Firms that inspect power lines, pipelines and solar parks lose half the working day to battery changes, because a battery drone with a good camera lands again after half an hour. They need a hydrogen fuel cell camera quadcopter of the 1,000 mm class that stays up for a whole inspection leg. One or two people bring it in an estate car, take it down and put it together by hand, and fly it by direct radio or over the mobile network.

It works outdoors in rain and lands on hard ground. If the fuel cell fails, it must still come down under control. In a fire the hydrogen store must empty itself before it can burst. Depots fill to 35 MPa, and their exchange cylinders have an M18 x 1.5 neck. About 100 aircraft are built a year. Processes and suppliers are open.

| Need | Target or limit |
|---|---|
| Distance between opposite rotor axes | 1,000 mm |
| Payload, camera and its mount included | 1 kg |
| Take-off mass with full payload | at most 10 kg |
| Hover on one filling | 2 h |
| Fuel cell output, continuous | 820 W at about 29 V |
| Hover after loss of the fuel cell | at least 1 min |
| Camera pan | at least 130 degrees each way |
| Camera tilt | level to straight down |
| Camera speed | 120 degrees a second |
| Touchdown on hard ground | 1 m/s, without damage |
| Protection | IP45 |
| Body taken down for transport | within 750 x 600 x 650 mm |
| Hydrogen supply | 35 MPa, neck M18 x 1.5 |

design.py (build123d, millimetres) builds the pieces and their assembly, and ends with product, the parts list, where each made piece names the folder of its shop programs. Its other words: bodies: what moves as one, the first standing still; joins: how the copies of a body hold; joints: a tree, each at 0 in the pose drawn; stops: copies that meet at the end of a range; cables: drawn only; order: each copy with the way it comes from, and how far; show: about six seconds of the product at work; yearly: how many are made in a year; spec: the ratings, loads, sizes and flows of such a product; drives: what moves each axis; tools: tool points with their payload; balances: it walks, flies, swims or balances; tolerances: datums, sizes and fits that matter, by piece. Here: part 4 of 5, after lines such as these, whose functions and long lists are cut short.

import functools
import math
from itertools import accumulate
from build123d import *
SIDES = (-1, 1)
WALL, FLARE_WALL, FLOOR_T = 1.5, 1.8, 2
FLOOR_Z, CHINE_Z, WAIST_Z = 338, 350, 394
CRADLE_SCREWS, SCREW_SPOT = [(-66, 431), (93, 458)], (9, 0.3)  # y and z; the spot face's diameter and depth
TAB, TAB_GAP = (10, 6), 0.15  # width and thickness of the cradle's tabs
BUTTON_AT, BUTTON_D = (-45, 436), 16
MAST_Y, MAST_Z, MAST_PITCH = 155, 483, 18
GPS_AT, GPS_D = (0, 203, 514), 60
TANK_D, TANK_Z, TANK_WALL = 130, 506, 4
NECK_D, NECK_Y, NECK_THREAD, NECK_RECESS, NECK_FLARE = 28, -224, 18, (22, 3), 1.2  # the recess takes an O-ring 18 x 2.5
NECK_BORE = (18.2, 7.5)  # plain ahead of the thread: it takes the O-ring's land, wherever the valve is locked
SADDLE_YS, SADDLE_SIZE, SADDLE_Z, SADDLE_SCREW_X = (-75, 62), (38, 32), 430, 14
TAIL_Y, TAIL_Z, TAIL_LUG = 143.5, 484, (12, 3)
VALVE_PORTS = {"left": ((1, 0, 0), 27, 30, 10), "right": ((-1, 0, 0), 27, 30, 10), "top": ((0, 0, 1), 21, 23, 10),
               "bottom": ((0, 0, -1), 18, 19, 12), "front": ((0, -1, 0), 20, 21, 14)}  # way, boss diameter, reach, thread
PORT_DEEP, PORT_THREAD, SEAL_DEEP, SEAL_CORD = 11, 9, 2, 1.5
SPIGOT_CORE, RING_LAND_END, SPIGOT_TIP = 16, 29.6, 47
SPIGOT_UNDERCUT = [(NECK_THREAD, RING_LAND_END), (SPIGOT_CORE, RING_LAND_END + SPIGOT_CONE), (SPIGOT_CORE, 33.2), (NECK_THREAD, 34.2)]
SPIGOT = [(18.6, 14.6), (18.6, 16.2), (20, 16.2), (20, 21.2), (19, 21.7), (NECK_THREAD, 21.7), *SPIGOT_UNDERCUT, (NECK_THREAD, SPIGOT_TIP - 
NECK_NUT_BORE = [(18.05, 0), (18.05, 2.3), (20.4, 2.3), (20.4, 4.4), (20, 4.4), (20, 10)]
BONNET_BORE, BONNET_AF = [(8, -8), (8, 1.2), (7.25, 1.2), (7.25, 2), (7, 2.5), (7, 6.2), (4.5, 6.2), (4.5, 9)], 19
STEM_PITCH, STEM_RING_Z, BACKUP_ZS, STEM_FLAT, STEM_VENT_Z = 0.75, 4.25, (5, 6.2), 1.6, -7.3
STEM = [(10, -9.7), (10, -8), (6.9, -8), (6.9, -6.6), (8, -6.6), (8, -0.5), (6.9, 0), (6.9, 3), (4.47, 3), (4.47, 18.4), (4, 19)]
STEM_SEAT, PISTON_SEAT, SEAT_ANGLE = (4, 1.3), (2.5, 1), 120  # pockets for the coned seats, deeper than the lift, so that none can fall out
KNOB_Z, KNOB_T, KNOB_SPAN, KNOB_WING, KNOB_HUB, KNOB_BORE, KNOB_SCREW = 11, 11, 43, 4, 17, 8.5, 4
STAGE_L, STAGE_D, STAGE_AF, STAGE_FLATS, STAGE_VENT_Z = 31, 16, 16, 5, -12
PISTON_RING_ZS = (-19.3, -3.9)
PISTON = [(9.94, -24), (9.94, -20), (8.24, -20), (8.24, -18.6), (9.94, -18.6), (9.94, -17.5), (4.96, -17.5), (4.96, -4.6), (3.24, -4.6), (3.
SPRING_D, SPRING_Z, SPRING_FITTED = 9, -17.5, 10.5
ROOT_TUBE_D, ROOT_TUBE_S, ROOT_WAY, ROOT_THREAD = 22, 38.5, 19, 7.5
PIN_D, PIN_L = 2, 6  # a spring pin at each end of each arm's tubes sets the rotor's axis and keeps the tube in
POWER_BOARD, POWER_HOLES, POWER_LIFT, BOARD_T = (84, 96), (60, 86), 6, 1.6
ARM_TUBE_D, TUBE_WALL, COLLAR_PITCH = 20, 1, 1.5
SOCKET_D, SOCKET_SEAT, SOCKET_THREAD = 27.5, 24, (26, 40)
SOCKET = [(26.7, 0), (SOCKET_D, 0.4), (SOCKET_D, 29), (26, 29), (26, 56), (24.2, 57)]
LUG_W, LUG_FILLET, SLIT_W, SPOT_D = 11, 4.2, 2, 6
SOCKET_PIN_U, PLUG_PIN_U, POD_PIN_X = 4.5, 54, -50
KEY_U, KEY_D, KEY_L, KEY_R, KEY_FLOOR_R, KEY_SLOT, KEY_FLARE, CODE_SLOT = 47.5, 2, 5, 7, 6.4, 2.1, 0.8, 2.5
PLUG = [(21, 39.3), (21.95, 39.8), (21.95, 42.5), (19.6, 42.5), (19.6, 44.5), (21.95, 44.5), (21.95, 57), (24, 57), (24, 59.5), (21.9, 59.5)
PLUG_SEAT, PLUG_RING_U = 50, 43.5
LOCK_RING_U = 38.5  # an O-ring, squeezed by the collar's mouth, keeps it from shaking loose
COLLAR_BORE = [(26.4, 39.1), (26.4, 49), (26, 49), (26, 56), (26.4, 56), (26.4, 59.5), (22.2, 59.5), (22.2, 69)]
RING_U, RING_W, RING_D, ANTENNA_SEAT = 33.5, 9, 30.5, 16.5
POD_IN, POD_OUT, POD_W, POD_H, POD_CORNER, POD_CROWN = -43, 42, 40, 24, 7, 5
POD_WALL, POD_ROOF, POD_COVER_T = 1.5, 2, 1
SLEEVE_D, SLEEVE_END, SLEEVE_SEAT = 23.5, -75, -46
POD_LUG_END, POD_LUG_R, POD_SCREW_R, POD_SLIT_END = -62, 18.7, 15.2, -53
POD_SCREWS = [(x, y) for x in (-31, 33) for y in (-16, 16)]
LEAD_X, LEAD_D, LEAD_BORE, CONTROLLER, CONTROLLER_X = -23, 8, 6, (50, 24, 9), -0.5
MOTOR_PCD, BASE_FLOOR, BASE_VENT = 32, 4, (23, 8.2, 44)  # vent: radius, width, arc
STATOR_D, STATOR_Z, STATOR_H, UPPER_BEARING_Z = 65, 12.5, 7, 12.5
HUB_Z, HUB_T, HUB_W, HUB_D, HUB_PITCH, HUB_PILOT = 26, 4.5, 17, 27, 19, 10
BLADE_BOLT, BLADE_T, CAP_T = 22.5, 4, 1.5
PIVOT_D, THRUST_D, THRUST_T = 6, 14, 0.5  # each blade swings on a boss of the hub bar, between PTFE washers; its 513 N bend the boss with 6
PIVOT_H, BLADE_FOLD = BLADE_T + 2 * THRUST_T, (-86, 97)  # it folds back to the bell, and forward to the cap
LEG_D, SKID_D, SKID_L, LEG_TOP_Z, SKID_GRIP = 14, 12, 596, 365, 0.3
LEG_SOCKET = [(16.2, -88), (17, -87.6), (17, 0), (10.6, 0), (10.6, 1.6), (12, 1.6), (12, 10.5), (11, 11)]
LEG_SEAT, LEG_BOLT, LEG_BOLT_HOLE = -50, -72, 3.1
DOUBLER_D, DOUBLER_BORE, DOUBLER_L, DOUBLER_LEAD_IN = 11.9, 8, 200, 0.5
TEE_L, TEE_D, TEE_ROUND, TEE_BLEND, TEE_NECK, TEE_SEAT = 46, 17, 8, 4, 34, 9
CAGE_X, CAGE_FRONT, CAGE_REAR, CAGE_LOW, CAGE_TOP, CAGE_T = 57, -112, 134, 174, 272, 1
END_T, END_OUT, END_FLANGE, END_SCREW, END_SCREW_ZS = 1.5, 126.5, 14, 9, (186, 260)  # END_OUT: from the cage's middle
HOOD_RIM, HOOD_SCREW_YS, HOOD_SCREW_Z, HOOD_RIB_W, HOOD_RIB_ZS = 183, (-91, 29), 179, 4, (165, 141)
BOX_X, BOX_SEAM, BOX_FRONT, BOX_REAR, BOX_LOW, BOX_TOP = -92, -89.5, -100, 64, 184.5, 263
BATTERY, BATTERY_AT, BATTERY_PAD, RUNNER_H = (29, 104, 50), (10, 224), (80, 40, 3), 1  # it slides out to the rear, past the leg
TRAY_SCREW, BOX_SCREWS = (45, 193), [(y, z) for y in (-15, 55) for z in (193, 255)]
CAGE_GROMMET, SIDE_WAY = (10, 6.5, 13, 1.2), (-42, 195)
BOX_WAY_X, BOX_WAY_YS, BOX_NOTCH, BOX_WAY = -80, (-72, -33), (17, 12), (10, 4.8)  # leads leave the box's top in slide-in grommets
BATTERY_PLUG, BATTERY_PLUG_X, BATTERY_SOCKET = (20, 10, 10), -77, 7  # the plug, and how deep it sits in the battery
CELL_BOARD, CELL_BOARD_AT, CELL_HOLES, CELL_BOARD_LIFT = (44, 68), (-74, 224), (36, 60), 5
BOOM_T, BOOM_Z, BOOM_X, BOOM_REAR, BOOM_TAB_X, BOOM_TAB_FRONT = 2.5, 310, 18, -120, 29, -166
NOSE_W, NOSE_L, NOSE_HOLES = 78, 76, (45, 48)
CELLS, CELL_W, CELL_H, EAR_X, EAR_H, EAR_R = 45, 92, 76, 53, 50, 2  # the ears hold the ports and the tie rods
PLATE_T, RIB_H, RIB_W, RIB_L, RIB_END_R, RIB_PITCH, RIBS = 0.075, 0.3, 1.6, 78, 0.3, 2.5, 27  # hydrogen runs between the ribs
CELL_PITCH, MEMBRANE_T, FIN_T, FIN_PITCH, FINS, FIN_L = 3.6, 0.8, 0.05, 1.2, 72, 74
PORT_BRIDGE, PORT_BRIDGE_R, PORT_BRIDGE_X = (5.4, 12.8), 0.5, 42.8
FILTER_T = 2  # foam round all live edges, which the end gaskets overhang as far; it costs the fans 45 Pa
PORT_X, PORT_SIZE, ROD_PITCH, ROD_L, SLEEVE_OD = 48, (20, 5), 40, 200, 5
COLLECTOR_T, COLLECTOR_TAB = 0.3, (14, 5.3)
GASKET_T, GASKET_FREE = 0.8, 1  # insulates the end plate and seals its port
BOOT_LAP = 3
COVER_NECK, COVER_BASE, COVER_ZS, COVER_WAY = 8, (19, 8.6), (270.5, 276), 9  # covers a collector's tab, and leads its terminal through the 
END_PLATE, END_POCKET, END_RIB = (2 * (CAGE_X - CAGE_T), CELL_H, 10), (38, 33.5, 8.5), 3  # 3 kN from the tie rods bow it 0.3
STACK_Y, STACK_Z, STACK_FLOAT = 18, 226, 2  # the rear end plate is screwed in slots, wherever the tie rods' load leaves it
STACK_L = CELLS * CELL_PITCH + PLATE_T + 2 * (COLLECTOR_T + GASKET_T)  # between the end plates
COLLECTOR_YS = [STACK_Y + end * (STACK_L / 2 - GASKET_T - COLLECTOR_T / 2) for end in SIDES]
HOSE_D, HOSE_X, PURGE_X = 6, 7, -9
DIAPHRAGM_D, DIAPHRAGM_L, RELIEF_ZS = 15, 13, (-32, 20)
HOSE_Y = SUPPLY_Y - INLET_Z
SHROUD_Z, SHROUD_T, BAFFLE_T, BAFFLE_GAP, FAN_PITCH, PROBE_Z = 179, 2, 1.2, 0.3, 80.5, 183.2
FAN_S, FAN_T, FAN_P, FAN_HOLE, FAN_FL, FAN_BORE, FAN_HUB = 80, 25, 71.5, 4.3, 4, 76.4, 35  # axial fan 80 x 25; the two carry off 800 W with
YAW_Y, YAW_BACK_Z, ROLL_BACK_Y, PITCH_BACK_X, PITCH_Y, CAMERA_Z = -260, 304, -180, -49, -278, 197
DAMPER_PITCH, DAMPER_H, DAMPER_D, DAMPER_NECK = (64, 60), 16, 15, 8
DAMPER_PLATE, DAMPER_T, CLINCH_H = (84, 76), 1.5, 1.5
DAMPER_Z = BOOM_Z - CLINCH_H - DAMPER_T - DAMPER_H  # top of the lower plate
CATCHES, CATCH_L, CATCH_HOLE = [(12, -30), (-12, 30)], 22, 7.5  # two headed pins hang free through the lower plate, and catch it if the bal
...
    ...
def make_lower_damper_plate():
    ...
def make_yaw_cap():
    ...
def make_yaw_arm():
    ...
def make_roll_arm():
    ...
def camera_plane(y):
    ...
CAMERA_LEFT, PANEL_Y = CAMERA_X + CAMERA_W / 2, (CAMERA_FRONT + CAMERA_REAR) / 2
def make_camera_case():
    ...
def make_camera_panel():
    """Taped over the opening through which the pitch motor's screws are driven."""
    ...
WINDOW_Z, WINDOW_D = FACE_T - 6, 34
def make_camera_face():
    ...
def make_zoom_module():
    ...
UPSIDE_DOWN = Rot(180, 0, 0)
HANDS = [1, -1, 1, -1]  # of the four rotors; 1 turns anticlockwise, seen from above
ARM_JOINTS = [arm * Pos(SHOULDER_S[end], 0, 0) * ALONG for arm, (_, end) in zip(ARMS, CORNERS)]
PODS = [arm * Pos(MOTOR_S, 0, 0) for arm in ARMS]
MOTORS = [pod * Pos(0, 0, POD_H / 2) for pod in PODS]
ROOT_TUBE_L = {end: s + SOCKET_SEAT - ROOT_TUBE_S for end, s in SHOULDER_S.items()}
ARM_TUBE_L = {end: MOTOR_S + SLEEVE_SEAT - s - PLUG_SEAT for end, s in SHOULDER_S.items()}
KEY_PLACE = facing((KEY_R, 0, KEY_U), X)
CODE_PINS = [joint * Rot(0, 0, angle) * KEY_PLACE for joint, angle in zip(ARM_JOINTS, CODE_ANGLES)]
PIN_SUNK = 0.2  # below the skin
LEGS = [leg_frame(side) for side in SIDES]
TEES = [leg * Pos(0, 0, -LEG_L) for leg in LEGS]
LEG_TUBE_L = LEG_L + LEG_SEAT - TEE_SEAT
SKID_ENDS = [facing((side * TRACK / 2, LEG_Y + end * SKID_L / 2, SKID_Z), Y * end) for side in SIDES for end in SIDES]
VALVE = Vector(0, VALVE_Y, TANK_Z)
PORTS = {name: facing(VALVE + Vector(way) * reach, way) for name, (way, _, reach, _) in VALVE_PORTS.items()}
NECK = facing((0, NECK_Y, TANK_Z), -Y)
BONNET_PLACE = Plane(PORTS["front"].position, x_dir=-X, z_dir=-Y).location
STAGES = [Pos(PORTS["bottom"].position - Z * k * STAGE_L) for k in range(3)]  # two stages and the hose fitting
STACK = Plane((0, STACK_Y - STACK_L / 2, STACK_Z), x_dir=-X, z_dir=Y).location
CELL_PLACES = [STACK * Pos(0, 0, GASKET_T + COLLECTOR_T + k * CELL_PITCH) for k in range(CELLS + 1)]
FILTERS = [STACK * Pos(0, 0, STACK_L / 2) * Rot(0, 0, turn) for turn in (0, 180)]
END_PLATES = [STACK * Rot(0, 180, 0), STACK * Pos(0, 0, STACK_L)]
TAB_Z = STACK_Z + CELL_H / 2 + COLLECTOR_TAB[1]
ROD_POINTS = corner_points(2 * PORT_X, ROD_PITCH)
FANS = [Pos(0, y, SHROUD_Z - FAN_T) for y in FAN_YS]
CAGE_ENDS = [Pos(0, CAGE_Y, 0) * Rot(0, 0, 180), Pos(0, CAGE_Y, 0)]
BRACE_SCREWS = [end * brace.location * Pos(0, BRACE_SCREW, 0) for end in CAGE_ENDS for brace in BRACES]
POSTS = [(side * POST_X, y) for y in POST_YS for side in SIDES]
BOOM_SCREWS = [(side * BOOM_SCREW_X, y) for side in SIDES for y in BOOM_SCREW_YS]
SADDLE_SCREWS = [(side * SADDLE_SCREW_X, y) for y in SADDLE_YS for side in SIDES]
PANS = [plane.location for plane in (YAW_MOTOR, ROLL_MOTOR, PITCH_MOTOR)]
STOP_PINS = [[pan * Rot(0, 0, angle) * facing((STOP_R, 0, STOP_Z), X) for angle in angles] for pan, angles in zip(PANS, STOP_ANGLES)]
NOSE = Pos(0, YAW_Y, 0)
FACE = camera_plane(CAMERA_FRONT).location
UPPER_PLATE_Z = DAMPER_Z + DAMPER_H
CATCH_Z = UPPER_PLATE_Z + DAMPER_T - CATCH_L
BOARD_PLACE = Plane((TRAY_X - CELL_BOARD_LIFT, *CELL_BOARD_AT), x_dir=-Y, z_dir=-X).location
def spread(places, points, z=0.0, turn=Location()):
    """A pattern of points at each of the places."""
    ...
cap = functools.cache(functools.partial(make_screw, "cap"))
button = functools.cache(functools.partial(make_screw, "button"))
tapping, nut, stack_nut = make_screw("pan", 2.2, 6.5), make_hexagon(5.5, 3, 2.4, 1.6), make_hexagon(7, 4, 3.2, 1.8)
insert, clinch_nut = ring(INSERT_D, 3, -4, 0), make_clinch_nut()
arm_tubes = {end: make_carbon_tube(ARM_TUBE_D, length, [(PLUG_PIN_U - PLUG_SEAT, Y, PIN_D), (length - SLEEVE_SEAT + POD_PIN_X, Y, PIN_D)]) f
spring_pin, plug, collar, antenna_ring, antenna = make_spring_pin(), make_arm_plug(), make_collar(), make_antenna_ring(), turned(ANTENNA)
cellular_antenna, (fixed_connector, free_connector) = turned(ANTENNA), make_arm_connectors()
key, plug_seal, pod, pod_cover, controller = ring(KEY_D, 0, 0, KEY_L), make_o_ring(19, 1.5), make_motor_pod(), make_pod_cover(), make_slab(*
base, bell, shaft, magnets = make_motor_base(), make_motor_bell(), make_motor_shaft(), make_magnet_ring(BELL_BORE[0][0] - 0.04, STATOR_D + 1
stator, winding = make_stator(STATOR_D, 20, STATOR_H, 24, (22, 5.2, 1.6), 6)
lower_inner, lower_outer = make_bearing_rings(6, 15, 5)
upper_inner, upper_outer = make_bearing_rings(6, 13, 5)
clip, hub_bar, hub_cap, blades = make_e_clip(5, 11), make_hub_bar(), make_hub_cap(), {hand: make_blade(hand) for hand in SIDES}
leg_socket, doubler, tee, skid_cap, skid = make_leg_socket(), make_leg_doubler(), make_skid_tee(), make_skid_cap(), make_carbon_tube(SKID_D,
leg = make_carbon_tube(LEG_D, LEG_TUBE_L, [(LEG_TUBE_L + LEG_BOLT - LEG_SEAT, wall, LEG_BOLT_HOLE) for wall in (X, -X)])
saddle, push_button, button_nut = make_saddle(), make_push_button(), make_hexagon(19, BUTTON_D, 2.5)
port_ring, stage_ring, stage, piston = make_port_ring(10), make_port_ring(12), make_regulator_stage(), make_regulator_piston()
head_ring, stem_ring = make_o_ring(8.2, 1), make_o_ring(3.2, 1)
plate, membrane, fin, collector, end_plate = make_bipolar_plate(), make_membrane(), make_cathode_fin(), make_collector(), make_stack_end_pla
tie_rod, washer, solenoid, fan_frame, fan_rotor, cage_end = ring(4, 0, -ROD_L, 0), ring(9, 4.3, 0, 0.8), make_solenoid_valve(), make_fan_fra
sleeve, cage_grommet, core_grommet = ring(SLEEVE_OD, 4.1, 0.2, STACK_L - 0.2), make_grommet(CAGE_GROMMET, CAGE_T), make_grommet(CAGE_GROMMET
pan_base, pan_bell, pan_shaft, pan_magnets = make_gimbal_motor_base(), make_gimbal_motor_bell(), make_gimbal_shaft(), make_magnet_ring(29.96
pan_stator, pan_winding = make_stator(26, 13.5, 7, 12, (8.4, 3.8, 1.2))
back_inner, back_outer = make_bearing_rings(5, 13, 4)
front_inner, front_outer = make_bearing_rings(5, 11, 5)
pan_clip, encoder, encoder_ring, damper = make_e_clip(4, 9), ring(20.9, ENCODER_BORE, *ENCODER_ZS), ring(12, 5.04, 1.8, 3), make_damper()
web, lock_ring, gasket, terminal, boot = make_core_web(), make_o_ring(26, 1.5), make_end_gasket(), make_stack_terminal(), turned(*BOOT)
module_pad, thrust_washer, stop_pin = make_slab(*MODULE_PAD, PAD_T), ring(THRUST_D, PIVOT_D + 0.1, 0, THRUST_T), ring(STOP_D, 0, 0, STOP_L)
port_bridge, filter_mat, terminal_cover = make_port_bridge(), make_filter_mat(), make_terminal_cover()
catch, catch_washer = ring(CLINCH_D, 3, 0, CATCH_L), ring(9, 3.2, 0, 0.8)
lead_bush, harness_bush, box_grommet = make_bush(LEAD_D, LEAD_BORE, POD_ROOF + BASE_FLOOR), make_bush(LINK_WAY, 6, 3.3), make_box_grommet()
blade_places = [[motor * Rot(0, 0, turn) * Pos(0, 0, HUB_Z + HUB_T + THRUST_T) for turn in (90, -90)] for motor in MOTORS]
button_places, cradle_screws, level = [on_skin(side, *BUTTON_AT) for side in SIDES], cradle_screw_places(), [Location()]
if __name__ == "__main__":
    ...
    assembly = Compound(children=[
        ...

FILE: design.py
        *[place * facing((ANTENNA_SEAT, 0, RING_U), -X) * cellular_antenna for place in ARM_JOINTS[2:]],  # Cellular antenna
        *[place * plug for place in ARM_JOINTS],  # Arm plug
        *[place * free_connector for place in ARM_JOINTS],  # Arm connector plug
        *[place * Pos(0, 0, PLUG_RING_U) * plug_seal for place in ARM_JOINTS],  # Plug O-ring
        *[place * KEY_PLACE * key for place in ARM_JOINTS],  # Key pin
        *[place * key for place in CODE_PINS],  # Code pin
        *[place * facing((0, PLUG[1][0] / 2 - PIN_SUNK, PLUG_PIN_U), Y) * spring_pin for place in ARM_JOINTS],  # Plug pin
        *[place * collar for place in ARM_JOINTS],  # Collar
        *[place * Pos(0, 0, LOCK_RING_U) * lock_ring for place in ARM_JOINTS],  # Collar O-ring
        *[place * Pos(0, 0, PLUG_SEAT) * arm_tubes[-1] for place in ARM_JOINTS[:2]],  # Front arm tube
        *[place * Pos(0, 0, PLUG_SEAT) * arm_tubes[1] for place in ARM_JOINTS[2:]],  # Rear arm tube
        *[place * pod for place in PODS],  # Motor pod
        *[place * facing((POD_PIN_X, SLEEVE_D / 2 - PIN_SUNK, 0), Y) * spring_pin for place in PODS],  # Pod pin
        *[place * facing(((SLEEVE_END + POD_LUG_END) / 2, LUG_W / 2, -POD_SCREW_R), Y) * cap(3, 10) for place in PODS],  # Pod clamp screw
        *[place * Pos(0, 0, -POD_H / 2 - POD_COVER_T) * pod_cover for place in PODS],  # Pod cover
        *[place * button(2.5, 6) for place in spread(PODS, POD_SCREWS, -POD_H / 2 - POD_COVER_T, UPSIDE_DOWN)],  # Pod cover screw
        *[place * Pos(CONTROLLER_X, 0, -POD_H / 2) * controller for place in PODS],  # Speed controller
        *[place * lead_bush for place in spread(MOTORS, [(LEAD_X, 0)], -POD_ROOF, UPSIDE_DOWN)],  # Lead bush
        *[place * base for place in MOTORS],  # Motor base
        *[place * cap(3, 6) for place in spread(MOTORS, circle_points(MOTOR_PCD, 4, 45), -POD_ROOF, UPSIDE_DOWN)],  # Motor screw, thread lock
        *[place * Pos(0, 0, STATOR_Z) * stator for place in MOTORS],  # Motor stator
        *[place * Pos(0, 0, STATOR_Z) * winding for place in MOTORS],  # Motor winding
        *[place * lower_outer for place in MOTORS],  # Lower bearing outer
        *[place * lower_inner for place in MOTORS],  # Lower bearing inner
        *[place * Pos(0, 0, UPPER_BEARING_Z) * upper_outer for place in MOTORS],  # Upper bearing outer
        *[place * Pos(0, 0, UPPER_BEARING_Z) * upper_inner for place in MOTORS],  # Upper bearing inner
        *[place * bell for place in MOTORS],  # Motor bell
        *[place * Pos(0, 0, STATOR_Z - 0.5) * magnets for place in MOTORS],  # Motor magnet ring
        *[place * shaft for place in MOTORS],  # Motor shaft
        *[place * Pos(0, 0, -0.72) * clip for place in MOTORS],  # Motor clip
        *[place * Pos(0, 0, HUB_Z) * hub_bar for place in MOTORS],  # Hub bar
        *[place * cap(3, 8) for place in spread(MOTORS, circle_points(HUB_PITCH, 2), HUB_Z + HUB_T)],  # Hub screw, thread lock
        *[place * thrust_washer for z in (0, PIVOT_H - THRUST_T) for place in spread(MOTORS, PIVOTS, HUB_Z + HUB_T + z)],  # Blade washer
        *[place * blades[1] for pair in blade_places[::2] for place in pair],  # Propeller blade CCW
        *[place * blades[-1] for pair in blade_places[1::2] for place in pair],  # Propeller blade CW
        *[place * Pos(0, 0, HUB_Z + HUB_T + PIVOT_H) * hub_cap for place in MOTORS],  # Hub cap
        *[place * button(3, 10) for place in spread(MOTORS, PIVOTS, HUB_Z + HUB_T + PIVOT_H + CAP_T)],  # Blade bolt, thread lock
        *[place * leg_socket for place in LEGS],  # Leg socket
        *[place * Pos(0, 0, TEE_SEAT) * leg for place in TEES],  # Leg
        *[place * Pos(0, 0, LEG_SEAT) * doubler for place in LEGS],  # Leg doubler
        *[place * facing((LEG_SOCKET[1][0] / 2, 0, LEG_BOLT), X) * cap(3, 22) for place in LEGS],  # Leg bolt
        *[place * facing((-LEG_SOCKET[1][0] / 2, 0, LEG_BOLT), -X) * nut for place in LEGS],  # Leg nut
        *[place * tee for place in TEES],  # Skid tee
        *[place * Pos(0, 0, -SKID_L) * skid for place in SKID_ENDS[::2]],  # Skid
        *[place * skid_cap for place in SKID_ENDS],  # Skid cap
        *[place * cage_end for place in CAGE_ENDS],  # Cage end
        *[place * Pos(0, 0, END_T) * button(3, 8) for place in BRACE_SCREWS],  # Brace screw
        *[place * Pos(0, 0, -END_T) * UPSIDE_DOWN * nut for place in BRACE_SCREWS],  # Brace nut
        *[place * button(3, 12) for place in spread(level, POSTS, FLOOR_Z - END_T, UPSIDE_DOWN)],  # Hanger screw
        Location() * make_cage(),  # Cage-1
        *[facing((side * (CAGE_X - CAGE_T), y, z), X * -side) * clinch_nut for side, y, z in CAGE_NUTS],  # Cage clinch nut
        *[place * cage_grommet for place in [Pos(HOSE_X, HOSE_Y, CAGE_TOP - CAGE_T), facing((-CAGE_X, *SIDE_WAY), X)]],  # Cage grommet
        *[facing((side * (CAGE_X + END_T), y, z), X * side) * button(3, 6) for side in SIDES for y, z in END_SCREWS],  # Cage screw, thread lock
        Location() * make_hood(),  # Hood-1
        *[facing((side * (CAGE_X + 3), y, HOOD_SCREW_Z), X * side) * button(3, 6) for side in SIDES for y in HOOD_SCREW_YS],  # Hood screw
        *[place * end_plate for place in END_PLATES],  # Stack end plate
        *[place * Pos(0, 0, -GASKET_T) * gasket for place in END_PLATES],  # End gasket
        *[STACK * Pos(0, 0, z) * collector for z in (GASKET_T, STACK_L - GASKET_T - COLLECTOR_T)],  # Collector
        *[Pos(0, y, TAB_Z) * terminal for y in COLLECTOR_YS],  # Stack terminal
        *[Pos(0, y, 0) * terminal_cover for y in COLLECTOR_YS],  # Terminal cover
        *[Pos(0, y, COVER_ZS[1] - BOOT_LAP) * boot for y in COLLECTOR_YS],  # Terminal boot
        *[place * plate for place in CELL_PLACES[:-1]],  # Bipolar plate
        CELL_PLACES[-1] * make_closing_plate(),  # Closing plate-1
        *[place * port_bridge for place in spread(CELL_PLACES[:-1], [(side * PORT_BRIDGE_X, 0) for side in SIDES], PLATE_T + RIB_H, UPSIDE_DOWN)],  # Port bridge
        *[place * Pos(0, 0, PLATE_T) * membrane for place in CELL_PLACES[:-1]],  # Membrane
        *[place * Pos(-(FINS - 1) * FIN_PITCH / 2, -FIN_L / 2, PLATE_T + MEMBRANE_T) * fin for place in CELL_PLACES[:-1]],  # Cathode fin
        *[place * filter_mat for place in FILTERS],  # Filter mat
        *[place * tie_rod for place in spread([STACK], ROD_POINTS, (STACK_L + ROD_L) / 2)],  # Tie rod
        *[place * sleeve for place in spread([STACK], ROD_POINTS)],  # Tie rod sleeve
        *[place * washer for place in spread(END_PLATES, ROD_POINTS, END_PLATE[2])],  # Tie rod washer
        *[place * stack_nut for place in spread(END_PLATES, ROD_POINTS, END_PLATE[2] + 0.8)],  # Tie rod nut
        END_PLATES[0] * Pos(PORT_X, 0, END_PLATE[2]) * make_diaphragm_regulator(),  # Diaphragm regulator-1
        END_PLATES[0] * Pos(PORT_X, 0, END_PLATE[2] + DIAPHRAGM_L) * Rot(0, 0, 90) * solenoid,  # Supply valve-1
        Pos(HOSE_X, HOSE_Y, STACK_Z) * make_relief_valve(),  # Relief valve-1
        END_PLATES[1] * Pos(PORT_X, 0, END_PLATE[2]) * Rot(0, 0, 90) * solenoid,  # Purge valve-1
        *[facing((TRAY_X if side < 0 and y < BOX_REAR else side * CAGE_X, y, z), X * side) * button(3, 8) for side in SIDES for y, z in STACK_SCREWS],  # Stack screw
        Location() * make_fan_shroud(),  # Fan shroud-1
        facing((-PORT_X, STACK_Y, PROBE_Z), X) * ring(3, 0, 0, 10),  # Thermistor-1
        *[place * button(3, 16) for place in spread(level, SHROUD_SCREWS, SHROUD_Z, UPSIDE_DOWN)],  # Shroud screw
        *[place * fan_frame for place in FANS],  # Fan frame
        *[place * fan_rotor for place in FANS],  # Fan rotor
        *[place * button(4, 12) for place in spread(level, FAN_SCREWS, SHROUD_Z + SHROUD_T)],  # Fan screw
        *[place * stack_nut for place in spread(level, FAN_SCREWS, SHROUD_Z - FAN_FL, UPSIDE_DOWN)],  # Fan nut
        Location() * make_side_tray(),  # Side tray-1
        facing((TRAY_X, *TRAY_SCREW), -X) * button(3, 6),  # Tray screw-1
        Plane((BOX_X + WALL, *BATTERY_AT), x_dir=Y, z_dir=X).location * make_slab(*BATTERY_PAD),  # Battery pad-1
        Location() * make_battery(),  # Battery-1
        Pos(BATTERY_PLUG_X, BOX_WAY_YS[1], BATTERY_TOP - BATTERY_SOCKET) * make_slab(*BATTERY_PLUG),  # Battery plug-1
        BOARD_PLACE * make_fuel_cell_board(),  # Fuel cell board-1
        *[place * tapping for place in spread([BOARD_PLACE], corner_points(*CELL_HOLES), BOARD_T)],  # Cell board screw
        Location() * make_side_box_lid(),  # Side box lid-1
        *[Pos(BOX_SEAM, y, BOX_TOP) * box_grommet for y in BOX_WAY_YS],  # Box grommet
        *[facing((BOX_X + WALL, y, z), -X) * insert for y, z in BOX_SCREWS],  # Tray insert
        *[facing((BOX_X, y, z), -X) * button(3, 6) for y, z in BOX_SCREWS],  # Side box screw
        Location() * make_guard_hoop(),  # Guard hoop-1
        Location() * make_nose_boom(),  # Nose boom-1
        *[place * button(3, 6) for place in spread(level, BOOM_SCREWS, FLOOR_Z - BOOM_T, UPSIDE_DOWN)],  # Boom screw
        Location() * make_cradle(),  # Cradle-1
        *[place * Pos(0, 0, -WALL - TAB_GAP) * insert for place in cradle_screws],  # Cradle insert
        *[place * Pos(0, 0, -SCREW_SPOT[1]) * button(3, 6) for place in cradle_screws],  # Cradle screw
        Location() * make_receiver_mast(),  # Receiver mast-1
        *[facing((side * MAST_PITCH / 2, MAST_Y, MAST_Z - 7), -Z) * make_screw("pan", 2.2, 13) for side in SIDES],  # Mast screw
        Pos(GPS_AT) * make_satellite_receiver(),  # Satellite receiver-1
        *[Pos(0, y, 0) * saddle for y in SADDLE_YS],  # Saddle
        *[place * insert for place in spread(level, SADDLE_SCREWS, SADDLE_Z, UPSIDE_DOWN)],  # Saddle insert
        *[place * button(3, 6) for place in spread(level, SADDLE_SCREWS, SADDLE_Z - FLOOR_T, UPSIDE_DOWN)],  # Saddle screw
        Location() * make_cylinder(),  # Hydrogen cylinder-1
        Location() * make_cylinder_shoe(),  # Cylinder shoe-1
        Pos(0, TAIL_Y, TAIL_Z) * insert,  # Tail insert-1
        Pos(0, TAIL_Y, TAIL_Z + TAIL_LUG[1]) * cap(3, 8),  # Tail screw-1
        NECK * Pos(0, 0, -NECK_RECESS[1] / 2) * make_o_ring(NECK_THREAD, 2.5),  # Neck O-ring-1
        NECK * make_neck_nut(),  # Neck nut-1
        Pos(VALVE) * make_valve_body(),  # Valve body-1
        *[PORTS[name] * Pos(0, 0, -SEAL_DEEP / 2) * port_ring for name in ("left", "right", "top")],  # Port O-ring
        PORTS["front"] * Pos(0, 0, -SEAL_DEEP / 2) * make_port_ring(14),  # Bonnet O-ring-1
        PORTS["left"] * make_fill_coupling(),  # Fill coupling-1
        PORTS["right"] * make_port_unit(23),  # Pressure sensor-1
        PORTS["top"] * make_port_unit(21),  # Burst disc-1
        BONNET_PLACE * make_bonnet(),  # Bonnet-1
        BONNET_PLACE * make_valve_stem(),  # Valve stem-1
        BONNET_PLACE * Pos(0, 0, STEM_RING_Z) * make_o_ring(BONNET_BORE[-1][0], SEAL_CORD),  # Stem O-ring-1

        BONNET_PLACE * ring(BONNET_BORE[4][0], BONNET_BORE[-1][0], *BACKUP_ZS),  # Back-up ring-1
        BONNET_PLACE * Pos(0, 0, STEM[0][1]) * UPSIDE_DOWN * make_seat(STEM_SEAT),  # Stem seat-1
        BONNET_PLACE * Pos(0, 0, KNOB_Z) * make_wing_knob(),  # Wing knob-1
        BONNET_PLACE * facing((0, STEM_FLAT + 5, KNOB_Z + KNOB_BORE / 2), Y) * ring(KNOB_SCREW, 0, -5, 0),  # Knob set screw-1
        *[place * Pos(0, 0, SEAL_DEEP / 2) * stage_ring for place in STAGES],  # Stage O-ring
        *[place * stage for place in STAGES[:2]],  # Regulator stage
        *[place * piston for place in STAGES[:2]],  # Regulator piston
        *[place * Pos(0, 0, PISTON_RING_ZS[0]) * head_ring for place in STAGES[:2]],  # Piston O-ring
        *[place * Pos(0, 0, PISTON_RING_ZS[1]) * stem_ring for place in STAGES[:2]],  # Piston stem O-ring
        STAGES[0] * Pos(0, 0, PISTON[-1][1]) * make_seat(PISTON_SEAT),  # First stage seat-1
        STAGES[1] * Pos(0, 0, PISTON[-1][1]) * make_seat(PISTON_SEAT),  # Second stage seat-1
        STAGES[0] * Pos(0, 0, SPRING_Z) * make_regulator_spring("first"),  # First stage spring-1
        STAGES[1] * Pos(0, 0, SPRING_Z) * make_regulator_spring("second"),  # Second stage spring-1
        STAGES[2] * make_hose_fitting(),  # Hose fitting-1
        NOSE * Pos(0, 0, UPPER_PLATE_Z) * make_upper_damper_plate(),  # Upper damper plate-1
        *[place * clinch_nut for place in spread([NOSE], corner_points(*NOSE_HOLES), UPPER_PLATE_Z + DAMPER_T)],  # Nose clinch nut
        *[place * button(3, 6) for place in spread([NOSE], corner_points(*NOSE_HOLES), BOOM_Z + BOOM_T)],  # Nose screw, thread lock
        *[place * damper for place in spread([NOSE], corner_points(*DAMPER_PITCH), DAMPER_Z)],  # Damper ball
        *[place * catch for place in spread([NOSE], CATCHES, CATCH_Z + CATCH_L, UPSIDE_DOWN)],  # Catch pin
        *[place * catch_washer for place in spread([NOSE], CATCHES, CATCH_Z, UPSIDE_DOWN)],  # Catch washer
        *[place * button(3, 6) for place in spread([NOSE], CATCHES, CATCH_Z - 0.8, UPSIDE_DOWN)],  # Catch screw, thread lock
        NOSE * Pos(0, 0, DAMPER_Z - DAMPER_T) * make_lower_damper_plate(),  # Lower damper plate-1
        NOSE * make_yaw_cap(),  # Yaw cap-1
        *[place * button(2.5, 4) for place in spread([NOSE], circle_points(YAW_CAP_PCD, 3, 30), DAMPER_Z - DAMPER_T, UPSIDE_DOWN)],  # Yaw cap screw
        *[place * button(2.5, 6) for place in spread(PANS[:1], circle_points(PAN_BACK_PCD, 3, 90), -1.5, UPSIDE_DOWN)],  # Yaw motor screw
        *[place * button(2.5, 10) for place in spread(PANS[1:], circle_points(PAN_BACK_PCD, 3, 90), -LINK_T, UPSIDE_DOWN)],  # Gimbal motor screw
        *[place * button(2.5, 8) for place in spread(PANS, circle_points(PAN_FACE_PCD, 3, 90), PAN_L + LINK_T)],  # Gimbal link screw
        *[place * pan_base for place in PANS],  # Gimbal motor base
        *[place * stop_pin for places in STOP_PINS for place in places],  # Stop pin
        *[place * Pos(0, 0, 9) * pan_stator for place in PANS],  # Gimbal stator
        *[place * Pos(0, 0, 9) * pan_winding for place in PANS],  # Gimbal winding
        *[place * Pos(0, 0, 4) * back_outer for place in PANS],  # Back bearing outer
        *[place * Pos(0, 0, 4) * back_inner for place in PANS],  # Back bearing inner
        *[place * Pos(0, 0, 11) * front_outer for place in PANS],  # Front bearing outer
        *[place * Pos(0, 0, 11) * front_inner for place in PANS],  # Front bearing inner
        *[place * pan_bell for place in PANS],  # Gimbal motor bell
        *[place * Pos(0, 0, 8.5) * pan_magnets for place in PANS],  # Gimbal magnet ring
        *[place * pan_shaft for place in PANS],  # Gimbal shaft
        *[place * Pos(0, 0, 3.28) * pan_clip for place in PANS],  # Gimbal clip
        *[place * encoder_ring for place in PANS],  # Encoder ring
        *[place * encoder for place in PANS],  # Encoder board
        Location() * make_yaw_arm(),  # Yaw arm-1
        Location() * make_roll_arm(),  # Roll arm-1
        *[place * harness_bush for k in range(2) for place in (PANS[k] * Pos(0, 0, PAN_L + LINK_T), PANS[k + 1] * Pos(0, 0, -LINK_T) * UPSIDE_DOWN)],  # Harness bush
        Location() * make_camera_case(),  # Camera case-1
        Plane((CAMERA_LEFT, PANEL_Y, CAMERA_Z), x_dir=Y, z_dir=X).location * make_camera_panel(),  # Camera panel-1
        FACE * Pos(0, LENS_Z, 0) * make_zoom_module(),  # Zoom camera-1
        camera_plane(CAMERA_REAR - CAMERA_WALL).location * Pos(0, LENS_Z, 0) * make_slab(*CAMERA_BOARD),  # Gimbal controller-1
        FACE * make_camera_face(),  # Camera face-1
        FACE * Pos(0, LENS_Z, 0) * ring(WINDOW_D, 0, WINDOW_Z, WINDOW_Z + 1.5),  # Lens window-1
        *[place * make_screw("pan", 2.2, 9.5) for place in spread([FACE], corner_points(*FACE_SCREWS), 3)],  # Face screw
    ])


# ---- The product

def one(*pieces):
    return [f"{piece}-1" for piece in pieces]


def nth(k, *pieces):
    """Copy k of each of these pieces, counted from 0."""
    return [f"{piece}-{k + 1}" for piece in pieces]


def some(piece, count, k=0):
    """Set k of count copies of a piece."""
    return [f"{piece}-{k * count + n + 1}" for n in range(count)]


def tube_of(k, kind):
    return f"{'Front' if k < 2 else 'Rear'} {kind} tube-{k % 2 + 1}"


def blades_of(k):
    return some("Propeller blade CCW" if HANDS[k] > 0 else "Propeller blade CW", 2, k // 2)


def at(place, x=0.0, y=0.0, z=0.0):
    return [round(v, 3) for v in (place * Pos(x, y, z)).position]


def way(place, x=0.0, y=0.0, z=1.0):
    return [round(v, 5) for v in (place * Pos(x, y, z)).position - place.position]


def thread(male, d, pitch, start, end):
    start, end = [(0, 0, p) if isinstance(p, (int, float)) else tuple(p) for p in (start, end)]
    return {"male": male, "d": d, "pitch": pitch, "from": start, "to": end}


def made(name, material, finish, **more):
    return {name: {"folder": name.lower().replace(" ", "_"), "material": material, "finish": finish, **more}}


def bought(names, what, material=None, finish=None, grams=None, **more):
    facts = {key: value for key, value in (("material", material), ("finish", finish), ("grams", grams)) if value}
    return {name: {"bought": what, **facts, **more} for name in ([names] if isinstance(names, str) else names)}


def screws(what, *names):
    """Machine screws are set with thread lock, but for those of the cradle and the side box; the tail screw has a nylon patch."""
    return bought(names, what, "bolt steel 23MnB4", "black zinc flake")


ALLOY, STRONG_ALLOY, SHEET_ALLOY = "aluminium 6061-T6", "aluminium 7075-T6", "aluminium 5052-H32"
STAINLESS, WETTED, BRASS, TITANIUM = "stainless steel 303", "stainless steel 316", "brass C360", "titanium grade 2"
SHELL, BLACK, DARK, BRIGHT = "#2b2932 paint", "#17171a anodised aluminium", "#1b1b1f plastic", "#f0f0f4 anodised aluminium"
CARBON, CARBON_LOOK = "carbon fibre", "#30323f plastic"
VALVE_THREADS = [*[thread(False, d, 1, Vector(w) * (reach - SEAL_DEEP), Vector(w) * (reach - PORT_THREAD)) for w, _, reach, d in VALVE_PORTS.values()],
                 thread(True, SPIGOT[2][0], 1, Y * SPIGOT[2][1], Y * SPIGOT[4][1]), thread(True, NECK_THREAD, 1.5, Y * SPIGOT_UNDERCUT[-2][1], Y * SPIGOT_TIP)]
STUD = [thread(True, 10, 1, -SEAL_DEEP, -8)]

POSITIONS = ["front right", "front left", "rear left", "rear right"]
SHOULDERS = [f"{name.capitalize()} shoulder" for name in POSITIONS]
ARM_SOCKETS = [f"{name.capitalize()} arm socket" for name in POSITIONS]

pieces = {
    **{name: made(name, "PA12", SHELL)[name] for name in SHOULDERS},
    **made("Lower shell", "PA12", SHELL), **made("Upper shell", "PA12", SHELL), **made("Cradle", "PA12", SHELL), **made("Saddle", "PA12", DARK), **made("Receiver mast", "PA12", DARK),
    **made("Cylinder shoe", "PA12", DARK), **made("Radio seat", ALLOY, BLACK), **made("Terminal cover", "PA12", DARK),
    **made("Core plate", ALLOY, BLACK), **made("Core web", ALLOY, BLACK), **made("Arm root", ALLOY, BLACK),
    **made("Leg bridge", STRONG_ALLOY, BLACK, threads=[thread(False, 12, 1, at(seat), at(seat, z=12)) for seat in BRIDGE_SEATS]),
    **made("Power board", "FR4", "green"), **made("Fuel cell board", "FR4", "green"),
    **{name: made(name, STRONG_ALLOY, BLACK, threads=[thread(True, SOCKET_THREAD[0], COLLAR_PITCH, SOCKET_THREAD[1], SOCKET[-1][1])])[name] for name in ARM_SOCKETS},
    **made("Collar", ALLOY, BLACK, threads=[thread(False, 26, COLLAR_PITCH, COLLAR_BORE[2][1], COLLAR_BORE[3][1])]),
    **made("Arm plug", STRONG_ALLOY, BLACK), **made("Antenna ring", "PA12", DARK), **made("Motor pod", ALLOY, BLACK), **made("Pod cover", ALLOY, BLACK),
    **made("Motor base", ALLOY, BLACK), **made("Motor bell", ALLOY, BLACK), **made("Motor shaft", STAINLESS, "stainless steel"),
    **made("Hub bar", STRONG_ALLOY, BLACK), **made("Hub cap", ALLOY, BLACK),
    **made("Leg socket", STRONG_ALLOY, BLACK, threads=[thread(True, 12, 1, 1.6, 11)]), **made("Skid tee", ALLOY, BLACK), **made("Skid cap", "rubber EPDM", "black rubber"),
    **made("Cage", SHEET_ALLOY, BLACK), **made("Cage end", SHEET_ALLOY, BLACK), **made("Nose boom", SHEET_ALLOY, BLACK), **made("Guard hoop", SHEET_ALLOY, BLACK),
    **made("Hood", "PA12", DARK), **made("Side tray", "PA12", DARK), **made("Side box lid", "PA12", DARK), **made("Fan shroud", "PA12", DARK),
    **made("Stack end plate", STRONG_ALLOY, BLACK), **made("End gasket", "silicone", "#3a2f2c rubber"), **made("Collector", "copper", "nickel"),
    # After forming, the cells' foils are etched free of oxide and flashed with gold on both faces, with no nickel under it; their contact resistance is 10 mOhm cm2 at most
    **made("Bipolar plate", WETTED, "gold"), **made("Closing plate", WETTED, "gold"), **made("Port bridge", WETTED, "gold"), **made("Cathode fin", WETTED, "gold"),
    **made("Valve body", ALLOY, BRIGHT, threads=VALVE_THREADS), **made("Wing knob", ALLOY, BRIGHT),
    **made("Neck nut", WETTED, "stainless steel", threads=[thread(False, SPIGOT[2][0], 1, NECK_NUT_BORE[-2][1], NECK_NUT_BORE[-1][1])]),
    **made("Bonnet", WETTED, "stainless steel", threads=[thread(True, 14, 1, -8, -SEAL_DEEP), thread(False, 8, STEM_PITCH, -8, 1.2)]),
    **made("Valve stem", BRASS, "nickel", threads=[thread(True, 8, STEM_PITCH, -6.6, 0)]),
    **made("Regulator stage", ALLOY, BRIGHT, threads=[thread(True, 12, 1, SEAL_DEEP, 7), thread(False, 12, 1, SEAL_DEEP - STAGE_L, -22.5)]),
    **made("Regulator piston", BRASS, "brass"),
    **made("First stage spring", "stainless steel 304", "stainless steel"), **made("Second stage spring", "stainless steel 304", "stainless steel"),
    **made("Upper damper plate", ALLOY, BLACK), **made("Lower damper plate", ALLOY, BLACK), **made("Yaw cap", ALLOY, BLACK),
    **made("Gimbal motor base", ALLOY, BLACK), **made("Gimbal motor bell", ALLOY, BLACK), **made("Gimbal shaft", STAINLESS, "stainless steel"),
    **made("Yaw arm", SHEET_ALLOY, BLACK), **made("Roll arm", SHEET_ALLOY, BLACK),
    **made("Camera case", "PA12", DARK), **made("Camera panel", "PA12", DARK), **made("Camera face", "PA12", DARK),
    **bought("Hydrogen cylinder", "carbon-wrapped hydrogen cylinder 3.5 L, 35 MPa, neck M18 x 1.5, filled", CARBON, "#060608 gloss paint", 1600,
             threads=[thread(False, NECK_THREAD, 1.5, (0, NECK_Y + NECK_BORE[1], TANK_Z), (0, NECK_Y + 22, TANK_Z))]),
    **bought("Fill coupling", "hydrogen quick-fill coupling with check valve and 10 um filter, 35 MPa, M10 x 1", WETTED, "chrome", 22, threads=STUD),
    **bought("Pressure sensor", "pressure and temperature sensor 40 MPa, 5 V, M10 x 1, with a sealed plug", WETTED, "chrome", 18, threads=STUD),
    **bought("Burst disc", "combination relief plug for hydrogen, parallel type: thermal relief (TPRD) 110 C and burst disc 52 MPa, bore 3, top vent with blow-off rain seal, M10 x 1", WETTED, "chrome", 15, threads=STUD),
    **bought("Hose fitting", "push-in fitting M12 x 1 for hose 6", "aluminium", "chrome", 6, threads=[thread(True, 12, 1, SEAL_DEEP, 7)]),
    # The gas seals are of 90 Shore, in a compound that bears rapid decompression; the pistons' rings are of 70 Shore
    **bought("Neck O-ring", "ORING 18x2.5", "rubber FKM"), **bought("Port O-ring", "ORING 8.5x1.5", "rubber FKM"),
    **bought("Stage O-ring", "ORING 10.5x1.5", "rubber FKM"), **bought("Bonnet O-ring", "ORING 12.5x1.5", "rubber FKM"),
    **bought("Back-up ring", "back-up ring 4.5 x 7 x 1.2", "PTFE", "white plastic"), **bought("Second stage seat", "coned seat 2.5, 90 Shore", "rubber FKM", "black rubber"),
    **bought("Stem seat", "coned seat 4, PCTFE", "PTFE", "white plastic"), **bought("First stage seat", "coned seat 2.5, PCTFE", "PTFE", "white plastic"),  # PCTFE stands as PTFE
    **bought("Stem O-ring", "ORING 4.5x1.5", "rubber FKM"), **bought("Piston O-ring", "ORING 8.2x1", "rubber FKM"), **bought("Piston stem O-ring", "ORING 3.2x1", "rubber FKM"),
    **bought("Plug O-ring", "ORING 19x1.5", "rubber EPDM"), **bought("Collar O-ring", "ORING 26x1.5", "rubber EPDM"),
    **bought("Knob set screw", f"ISO4026 M{KNOB_SCREW}x5"), **bought(["Key pin", "Code pin"], f"ISO2338 {KEY_D}x{KEY_L}", STAINLESS, "stainless steel"),
    **bought("Stop pin", f"ISO2338 {STOP_D}x{STOP_L}", STAINLESS, "stainless steel"),
    **bought(["Root pin", "Socket pin", "Plug pin", "Pod pin"], f"slotted spring pin ISO 8752 {PIN_D} x {PIN_L}, stainless", "stainless spring steel 301", "blackened steel", flexible=True),
    **bought("Blade washer", f"PTFE thrust washer {PIVOT_D} x {THRUST_D} x {THRUST_T}", "PTFE", "black plastic"),
    **bought("Catch pin", f"STANDOFF M3x{CATCH_L}"), **bought("Catch washer", "large washer ISO7093 M3, 9 x 0.8", "steel", "black zinc flake"),
    **bought("Membrane", "membrane electrode assembly 60 cm2 with moulded-on silicone seal", "silicone", "#3a2f2c plastic", 6),
    **bought("Supply valve", "solenoid valve 12 V 2 W for hydrogen, normally closed, 1 MPa, banjo stud M5 with sealing ring", WETTED, "stainless steel", 18, threads=[thread(True, 5, 0.8, 0, -6)]),
    **bought("Purge valve", "solenoid valve 12 V 2 W for hydrogen, normally closed, 1 MPa, banjo stud M5 with sealing ring", WETTED, "stainless steel", 18, threads=[thread(True, 5, 0.8, 0, -6)]),
    **bought("Relief valve", "relief valve for hydrogen, opens at 0.65 MPa, push-in tee for hose 6 with a stem 6", "aluminium", "aluminium", 14),
    **bought("Diaphragm regulator", "miniature diaphragm regulator for hydrogen, preset 0.05 MPa, relieving, M5 with sealing ring", WETTED, "stainless steel", 15,
             threads=[thread(True, 5, 0.8, 0, -6), thread(False, 5, 0.8, DIAPHRAGM_L, DIAPHRAGM_L - 7)]),
    **bought("Stack terminal", "bullet socket 4 mm, 60 A, slotted for a tab", "brass", "gold"), **bought("Terminal boot", "insulating boot for a bullet socket 5.5", "silicone", "black rubber"),
    **bought("Fan frame", "axial fan 80 x 80 x 25 with brushless motor, 12 V 7.2 W, 7400 rpm, 124 m3/h", "pbt, glass-filled", "black plastic", 68),
    **bought("Fan rotor", "axial fan 80 x 80 x 25 with brushless motor, 12 V 7.2 W, 7400 rpm, 124 m3/h", "pbt, glass-filled", "dark grey plastic", 35),
    **bought("Filter mat", f"water-repellent filter foam 45 ppi, {FILTER_T} thick, cut from sheet", "foam", "black foam"),
    **bought(["Vent gauze", "Drain gauze"], "woven wire gauze, openings 0.8, wire 0.25, cut from sheet", WETTED, "stainless steel", 0.1),
    **bought("Thermistor", "thermistor probe 10 kOhm, 3 x 10", "stainless steel 304", "stainless steel", 0.5),
    **bought("Tie rod sleeve", "insulating sleeve 5 x 4.1", "PTFE", "white plastic", 2), **bought("Cage grommet", "rubber grommet 10 x 6.5 for 1 mm", "rubber EPDM", "black rubber"),
    **bought("Battery", "lithium polymer battery 7S 25.9 V 1.7 Ah 45C in a hard case, with 100 A fuse, protection, balancer and thermistor", "lithium polymer", "#27447a plastic", 300),
    **bought("Battery plug", "keyed two-pole plug 90 A", "PA6", "#d9a516 plastic", 3), **bought("Battery pad", "self-adhesive foam pad 80 x 40 x 3", "foam", "black foam"),
    **bought("Box grommet", "slide-in rubber grommet 17 x 12 for 1.5 mm", "rubber EPDM", "black rubber"), **bought("Core grommet", "rubber grommet 10 x 6.5 for 1.5 mm", "rubber EPDM", "black rubber"),
    **bought("Lead bush", "rubber cable bush 8 x 6, long", "rubber EPDM", "black rubber"), **bought("Harness bush", "rubber cable bush 8 x 6", "rubber EPDM", "black rubber"),
    **bought("Flight controller", "flight controller 5 V with inertial unit, barometer and eight PWM outputs", "ABS", "dark grey plastic", 35),
    **bought("Radio", "control and video radio 2.4 and 5.8 GHz, 12 V 8 W, cooled through its base", "aluminium", "aluminium", 45),
    **bought("Brake resistor", "wirewound resistor 1 Ohm 50 W in an aluminium housing", "aluminium", "gold", 30),
    **bought("Cellular modem", "4G modem 5 V 3 W", "ABS", "dark grey plastic", 30),
    **bought("Satellite receiver", "satellite receiver with compass, 5 V", "ASA", SHELL, 30),
    **bought(["Damping pad", "Module pad"], "self-adhesive damping foam 3 mm", "foam", "black foam"),
    **bought("Antenna", "rod antenna 2.4 and 5.8 GHz, stud M6 x 0.75 with a snap-on MMCX socket", "ASA", DARK, 12, threads=[thread(True, 6, 0.75, 0, 9)]),
    **bought("Cellular antenna", "rod antenna for LTE, 0.7 to 2.7 GHz, stud M6 x 0.75 with a snap-on MMCX socket", "ASA", DARK, 12, threads=[thread(True, 6, 0.75, 0, 9)]),
    **bought("Push button", "latching push button 16 mm, IP67", "PA6", SHELL, 6, threads=[thread(True, BUTTON_D, 1, 0, -10)]),
    **bought("Button nut", "panel nut M16 x 1", "PA6", DARK, 1, threads=[thread(False, BUTTON_D, 1, 0, 2.5)]),
    **bought("Grommet", "rubber grommet 22 x 16 for 2 mm", "rubber EPDM", "black rubber"), **bought("Damper ball", "gimbal damper ball 15 x 16", "silicone", "#3c3c42 rubber"),
    **bought("Arm connector socket", "round connector 2 x 30 A and 2 signal pins, flanged and pegged, socket", "PA6", "#d9a516 plastic", 3),
    **bought("Arm connector plug", "round connector 2 x 30 A and 2 signal pins, flanged and pegged, plug", "PA6", "#d9a516 plastic", 3),
    **bought("Speed controller", "potted brushless speed controller 40 A, 18 to 50 V", "epoxy", "black plastic", 26),
    **bought("Motor stator", "outrunner kit 6507, 24 slots and 28 poles, 260 KV, 500 W", "electrical steel", "dark grey paint", 62),
    **bought("Motor winding", "outrunner kit 6507, 24 slots and 28 poles, 260 KV, 500 W", "copper", "#5a2c16 paint", 38),
    **bought("Motor magnet ring", "outrunner kit 6507, 24 slots and 28 poles, 260 KV, 500 W", "steel and neodymium", "nickel", 29),
    **bought("Gimbal stator", "gimbal motor kit 2607, 12 slots and 14 poles, 12 V", "electrical steel", "dark grey paint", 11),
    **bought("Gimbal winding", "gimbal motor kit 2607, 12 slots and 14 poles, 12 V", "copper", "copper", 7),
    **bought("Gimbal magnet ring", "gimbal motor kit 2607, 12 slots and 14 poles, 12 V", "steel and neodymium", "nickel", 8),
    **bought("Encoder board", "hollow-shaft magnetic ring encoder 14 bit with motor driver, 12 V", "FR4", "green plastic", 1.5),
    **bought("Encoder ring", "multipole ring magnet 12 x 5 x 1.2", "ferrite", "dark grey plastic", 0.6),
    **bought("Zoom camera", "10 x zoom camera module, 12 V 4 W", "aluminium and glass", "#4a2a66 gloss paint", 150),
    **bought("Gimbal controller", "gimbal controller with inertial sensor, 12 V", "FR4", "green plastic", 14),
    **bought("Lens window", f"coated glass window {WINDOW_D} x 1.5", "glass", "clear"),
    **bought("Propeller blade CCW", "carbon propeller blade 21 x 7, anticlockwise", CARBON, "#434860 plastic", 19),
    **bought("Propeller blade CW", "carbon propeller blade 21 x 7, clockwise", CARBON, "#434860 plastic", 19),
    **{name: tube for name, d, length in (("Front root tube", ROOT_TUBE_D, ROOT_TUBE_L[-1]), ("Rear root tube", ROOT_TUBE_D, ROOT_TUBE_L[1]), ("Front arm tube", ARM_TUBE_D, ARM_TUBE_L[-1]),
                                          ("Rear arm tube", ARM_TUBE_D, ARM_TUBE_L[1]), ("Leg", LEG_D, LEG_TUBE_L), ("Skid", SKID_D, SKID_L))
       for tube in bought(name, f"woven carbon tube {d} x {d - 2 * TUBE_WALL}, cut to {length:.0f}", CARBON, CARBON_LOOK, round(math.pi * (d - TUBE_WALL) * length * 0.0015)).values()},
    **bought("Leg doubler", f"woven carbon tube {DOUBLER_D:.0f} x {DOUBLER_BORE}, ground to {DOUBLER_D} and cut to {DOUBLER_L}", CARBON, CARBON_LOOK,
             round(math.pi / 4 * (DOUBLER_D ** 2 - DOUBLER_BORE ** 2) * DOUBLER_L * 0.0015)),
    **bought(["Lower bearing outer", "Lower bearing inner"], "BEARING 696"), **bought(["Upper bearing outer", "Upper bearing inner"], "BEARING 686"),
    **bought(["Back bearing outer", "Back bearing inner"], "BEARING 695"), **bought(["Front bearing outer", "Front bearing inner"], "BEARING 685"),
    **bought("Motor clip", "DIN6799 5", flexible=True), **bought("Gimbal clip", "DIN6799 4", flexible=True),
    **bought("Post", "hexagon standoff M3 x 35, female-female, aluminium", "aluminium", "aluminium", threads=[thread(False, 3, 0.5, 0, 10), thread(False, 3, 0.5, 35, 25)]),
    **bought("Board standoff", "STANDOFF M3x6"), **bought(["Cage clinch nut", "Nose clinch nut", "Core clinch nut"], "CLINCH M3"), **bought(["Floor insert", "Cradle insert", "Saddle insert", "Tail insert", "Tray insert"], "INSERT M3x4"),
    **bought("Tie rod", f"ROD M4x{ROD_L}", TITANIUM), **bought("Tie rod washer", "ISO7089 M4"), **bought(["Tie rod nut", "Fan nut"], "ISO10511 M4"), **screws("ISO10511 M3", "Leg nut", "Brace nut"),
    **screws("ISO7380 M3x6", "Power board screw", "Resistor screw", "Cage screw, thread lock", "Hood screw", "Tray screw", "Boom screw", "Cradle screw", "Saddle screw", "Side box screw", "Nose screw, thread lock", "Catch screw, thread lock"),
    **screws("ISO7380 M3x8", "Bridge screw, thread lock", "Root screw, thread lock", "Web screw, thread lock", "Post screw", "Stack screw", "Brace screw"), **screws("ISO7380 M3x10", "Blade bolt, thread lock"),
    **screws("ISO7380 M3x12", "Hanger screw"), **screws("ISO7380 M3x16", "Shroud screw"), **screws("ISO7380 M3x20", "Radio screw"), **screws("ISO7380 M3x35", "Web bolt, thread lock"), **screws("ISO7380 M4x12", "Fan screw"),
    **screws("ISO4762 M3x6", "Motor screw, thread lock"), **screws("ISO4762 M3x8", "Hub screw, thread lock", "Tail screw"), **screws("ISO4762 M3x10", "Socket screw", "Pod clamp screw"), **screws("ISO4762 M3x22", "Leg bolt"),
    **screws("ISO7380 M2.5x4", "Yaw cap screw"), **screws("ISO7380 M2.5x6", "Pod cover screw", "Yaw motor screw"), **screws("ISO7380 M2.5x8", "Gimbal link screw"), **screws("ISO7380 M2.5x10", "Gimbal motor screw"),
    **screws("TAPPING 2.2x6.5", "Cell board screw"), **screws("TAPPING 2.2x9.5", "Face screw"), **screws("TAPPING 2.2x13", "Mast screw"),
}

AXES = ["yaw", "roll", "pitch"]


def stop_pins_of(k):
    before = sum(map(len, STOP_ANGLES[:k]))
    return [f"Stop pin-{before + n + 1}" for n in range(len(STOP_ANGLES[k]))]


def washers_of(k, layer):
    """layer: 0 under the blades of rotor k, 1 above them."""
    return some("Blade washer", 2, 4 * layer + k)


def pan_fixed(k):
    return nth(k, "Gimbal motor base", "Gimbal stator", "Gimbal winding", "Back bearing outer", "Front bearing outer", "Encoder board") + stop_pins_of(k) + some("Gimbal motor screw", 3, k - 1)


def pan_moving(k):
    return nth(k, "Gimbal motor bell", "Gimbal magnet ring", "Gimbal shaft", "Gimbal clip", "Encoder ring", "Back bearing inner", "Front bearing inner") + some("Gimbal link screw", 3, k)


bodies = {
    "airframe": one("Lower shell"),
    **{f"{name} propeller": nth(k, "Motor bell", "Motor magnet ring", "Motor shaft", "Motor clip", "Lower bearing inner", "Upper bearing inner", "Hub bar", "Hub cap")
       + some("Hub screw, thread lock", 2, k) + some("Blade bolt, thread lock", 2, k) + washers_of(k, 0) + washers_of(k, 1) for k, name in enumerate(POSITIONS)},
    **{f"{name} blade {n + 1}": [blade] for k, name in enumerate(POSITIONS) for n, blade in enumerate(blades_of(k))},
    "yaw link": one("Yaw arm") + some("Harness bush", 2) + pan_moving(0) + pan_fixed(1),
    "roll link": one("Roll arm") + some("Harness bush", 2, 1) + pan_moving(1) + pan_fixed(2),
    "camera": one("Camera case", "Camera panel", "Camera face", "Zoom camera", "Gimbal controller", "Lens window") + some("Face screw", 4) + pan_moving(2),
    **{f"fan {k + 1} rotor": nth(k, "Fan rotor") for k in range(2)},
    **{f"{name} collar": nth(k, "Collar") for k, name in enumerate(POSITIONS)},
    "valve handle": one("Valve stem", "Stem seat", "Wing knob", "Knob set screw"),
}

joins = [
    [*one("Upper shell", "Lower shell"), "glue"],
    *[[copy, "Upper shell-1", "glue"] for copy in some("Vent gauze", 2)],
    *[[f"Drain gauze-{k + 1}", holder, "glue"] for k, holder in enumerate(some("Lower shell", 1) * 4 + one("Side tray") + some("Pod cover", 4))],
    *[[copy, "Lower shell-1", "press"] for copy in some("Floor insert", 4)], *[[copy, "Cradle-1", "press"] for copy in some("Cradle insert", 4)],
    *[[copy, f"Saddle-{k + 1}", "press"] for k in range(2) for copy in some("Saddle insert", 2, k)], [*one("Tail insert", "Cradle"), "press"],
    *[[copy, "Core plate-1", "press"] for copy in some("Board standoff", 4)], *[[copy, "Cage-1", "press"] for copy in some("Cage clinch nut", len(CAGE_NUTS))],
    *[[copy, "Upper damper plate-1", "press"] for copy in some("Nose clinch nut", 4) + some("Catch pin", 2)],
    *[[copy, plate, "snap"] for copy in some("Damper ball", 4) for plate in one("Upper damper plate", "Lower damper plate")],
    *[[copy, "Lower shell-1", "snap"] for copy in some("Grommet", 2)], *[[copy, "Cage-1", "snap"] for copy in some("Cage grommet", 2)],
    *[[copy, "Core plate-2", "snap"] for copy in some("Core grommet", 2)], [*one("Thermistor", "Fan shroud"), "glue"],
    *[[copy, f"Core plate-{k + 1}", "press"] for k in range(2) for copy in some("Core clinch nut", 2, k)],
    *[[copy, "Core plate-2", "glue"] for copy in one("Damping pad", "Module pad")], [*one("Cellular modem", "Module pad"), "glue"],  # on adhesive tape

    [*one("Cylinder shoe", "Hydrogen cylinder"), "glue"], [*one("Cylinder shoe", "Cradle"), "snap"],
    [*one("Battery pad", "Side box lid"), "glue"], *[[*nth(k, "Terminal boot", seat), "press"] for k in range(2) for seat in ("Stack terminal", "Terminal cover")],
    [*one("Relief valve", "Supply valve"), "press"],  # held by the port's collet
    [*one("Battery plug", "Battery"), "press"],  # held by its sprung contacts
    *[[copy, "Side tray-1", "press"] for copy in some("Tray insert", 4)], *[[copy, "Side tray-1", "snap"] for copy in some("Box grommet", 2)],
    [*one("Stem seat", "Valve stem"), "press"], *[[copy, f"Regulator piston-{k + 1}", "press"] for k, copy in enumerate(one("First stage seat", "Second stage seat"))],
    *[[copy, arm, "press"] for k, arm in enumerate(one("Yaw arm", "Roll arm")) for copy in some("Harness bush", 2, k)],
    *[[f"Collector-{k + 1}", plate, "glue"] for k, plate in enumerate(one("Bipolar plate", "Closing plate"))],  # conductive adhesive, which also seals the ports
    # Silicone adhesive holds the bridges (on a primer), the filter's mats and the terminals' covers
    *[[copy, f"Membrane-{k + 1}", "glue"] for k in range(CELLS) for copy in some("Port bridge", 2, k)],
    [*some("Filter mat", 2), "glue"], *[[mat, collector, "glue"] for mat in some("Filter mat", 2) for collector in some("Collector", 2)], *[[*nth(k, "Terminal cover", "Stack terminal"), "glue"] for k in range(2)],
    *[[*nth(k, "Stack terminal", "Collector"), "solder"] for k in range(2)],
    [*one("Guard hoop", "Lower shell"), "glue"], [*one("Lens window", "Camera face"), "glue"],
    [*one("Flight controller", "Damping pad"), "glue"], [*one("Satellite receiver", "Receiver mast"), "glue"],  # on adhesive tape
    *[[copy, "Camera case-1", "glue"] for copy in one("Camera panel", "Zoom camera", "Gimbal controller")],  # on adhesive tape
]
# Key and code pins are m6 pins in reamed holes; the stop pins are set with retaining compound
for k in range(4):
    joins += [[tube_of(k, "root"), f"Arm root-{k + 1}", "glue"], [tube_of(k, "root"), *one(SHOULDERS[k]), "glue"], *[[*one(SHOULDERS[k], shell), "glue"] for shell in ("Lower shell", "Upper shell")],
              [tube_of(k, "root"), *one(ARM_SOCKETS[k]), "clamp"], [f"Socket pin-{k + 1}", *one(ARM_SOCKETS[k]), "press"], [f"Arm connector socket-{k + 1}", *one(ARM_SOCKETS[k]), "glue"],
              [tube_of(k, "arm"), f"Arm plug-{k + 1}", "glue"], [tube_of(k, "arm"), f"Motor pod-{k + 1}", "clamp"], [f"Skid cap-{k + 1}", f"Skid-{k // 2 + 1}", "press"]]
    joins += [[*nth(k, a, b), how] for a, b, how in (
        ("Root pin", "Arm root", "press"), ("Plug pin", "Arm plug", "press"), ("Pod pin", "Motor pod", "press"), ("Key pin", "Arm plug", "press"), ("Code pin", "Arm plug", "press"),
        ("Arm connector plug", "Arm plug", "glue"), ("Speed controller", "Pod cover", "glue"), ("Lead bush", "Motor pod", "press"),
        ("Motor stator", "Motor base", "glue"), ("Motor magnet ring", "Motor bell", "glue"), ("Motor shaft", "Motor bell", "press"),
        ("Lower bearing outer", "Motor base", "press"), ("Upper bearing outer", "Motor base", "press"), ("Lower bearing inner", "Motor shaft", "press"), ("Upper bearing inner", "Motor shaft", "press"))]
for k in range(3):
    joins += [[*nth(k, a, b), how] for a, b, how in (
        ("Gimbal stator", "Gimbal motor base", "glue"), ("Gimbal magnet ring", "Gimbal motor bell", "glue"), ("Gimbal shaft", "Gimbal motor bell", "press"),
        ("Encoder board", "Gimbal motor base", "glue"), ("Encoder ring", "Gimbal shaft", "glue"), ("Back bearing outer", "Gimbal motor base", "press"),
        ("Front bearing outer", "Gimbal motor base", "press"), ("Back bearing inner", "Gimbal shaft", "press"), ("Front bearing inner", "Gimbal shaft", "press"))]
    joins += [[pin, f"Gimbal motor base-{k + 1}", "press"] for pin in stop_pins_of(k)]
for k in range(2):
    joins += [[*nth(k, "Leg doubler", "Leg"), "glue"], [*nth(k, "Leg", "Skid tee"), "glue"], [*nth(k, "Skid", "Skid tee"), "glue"]]
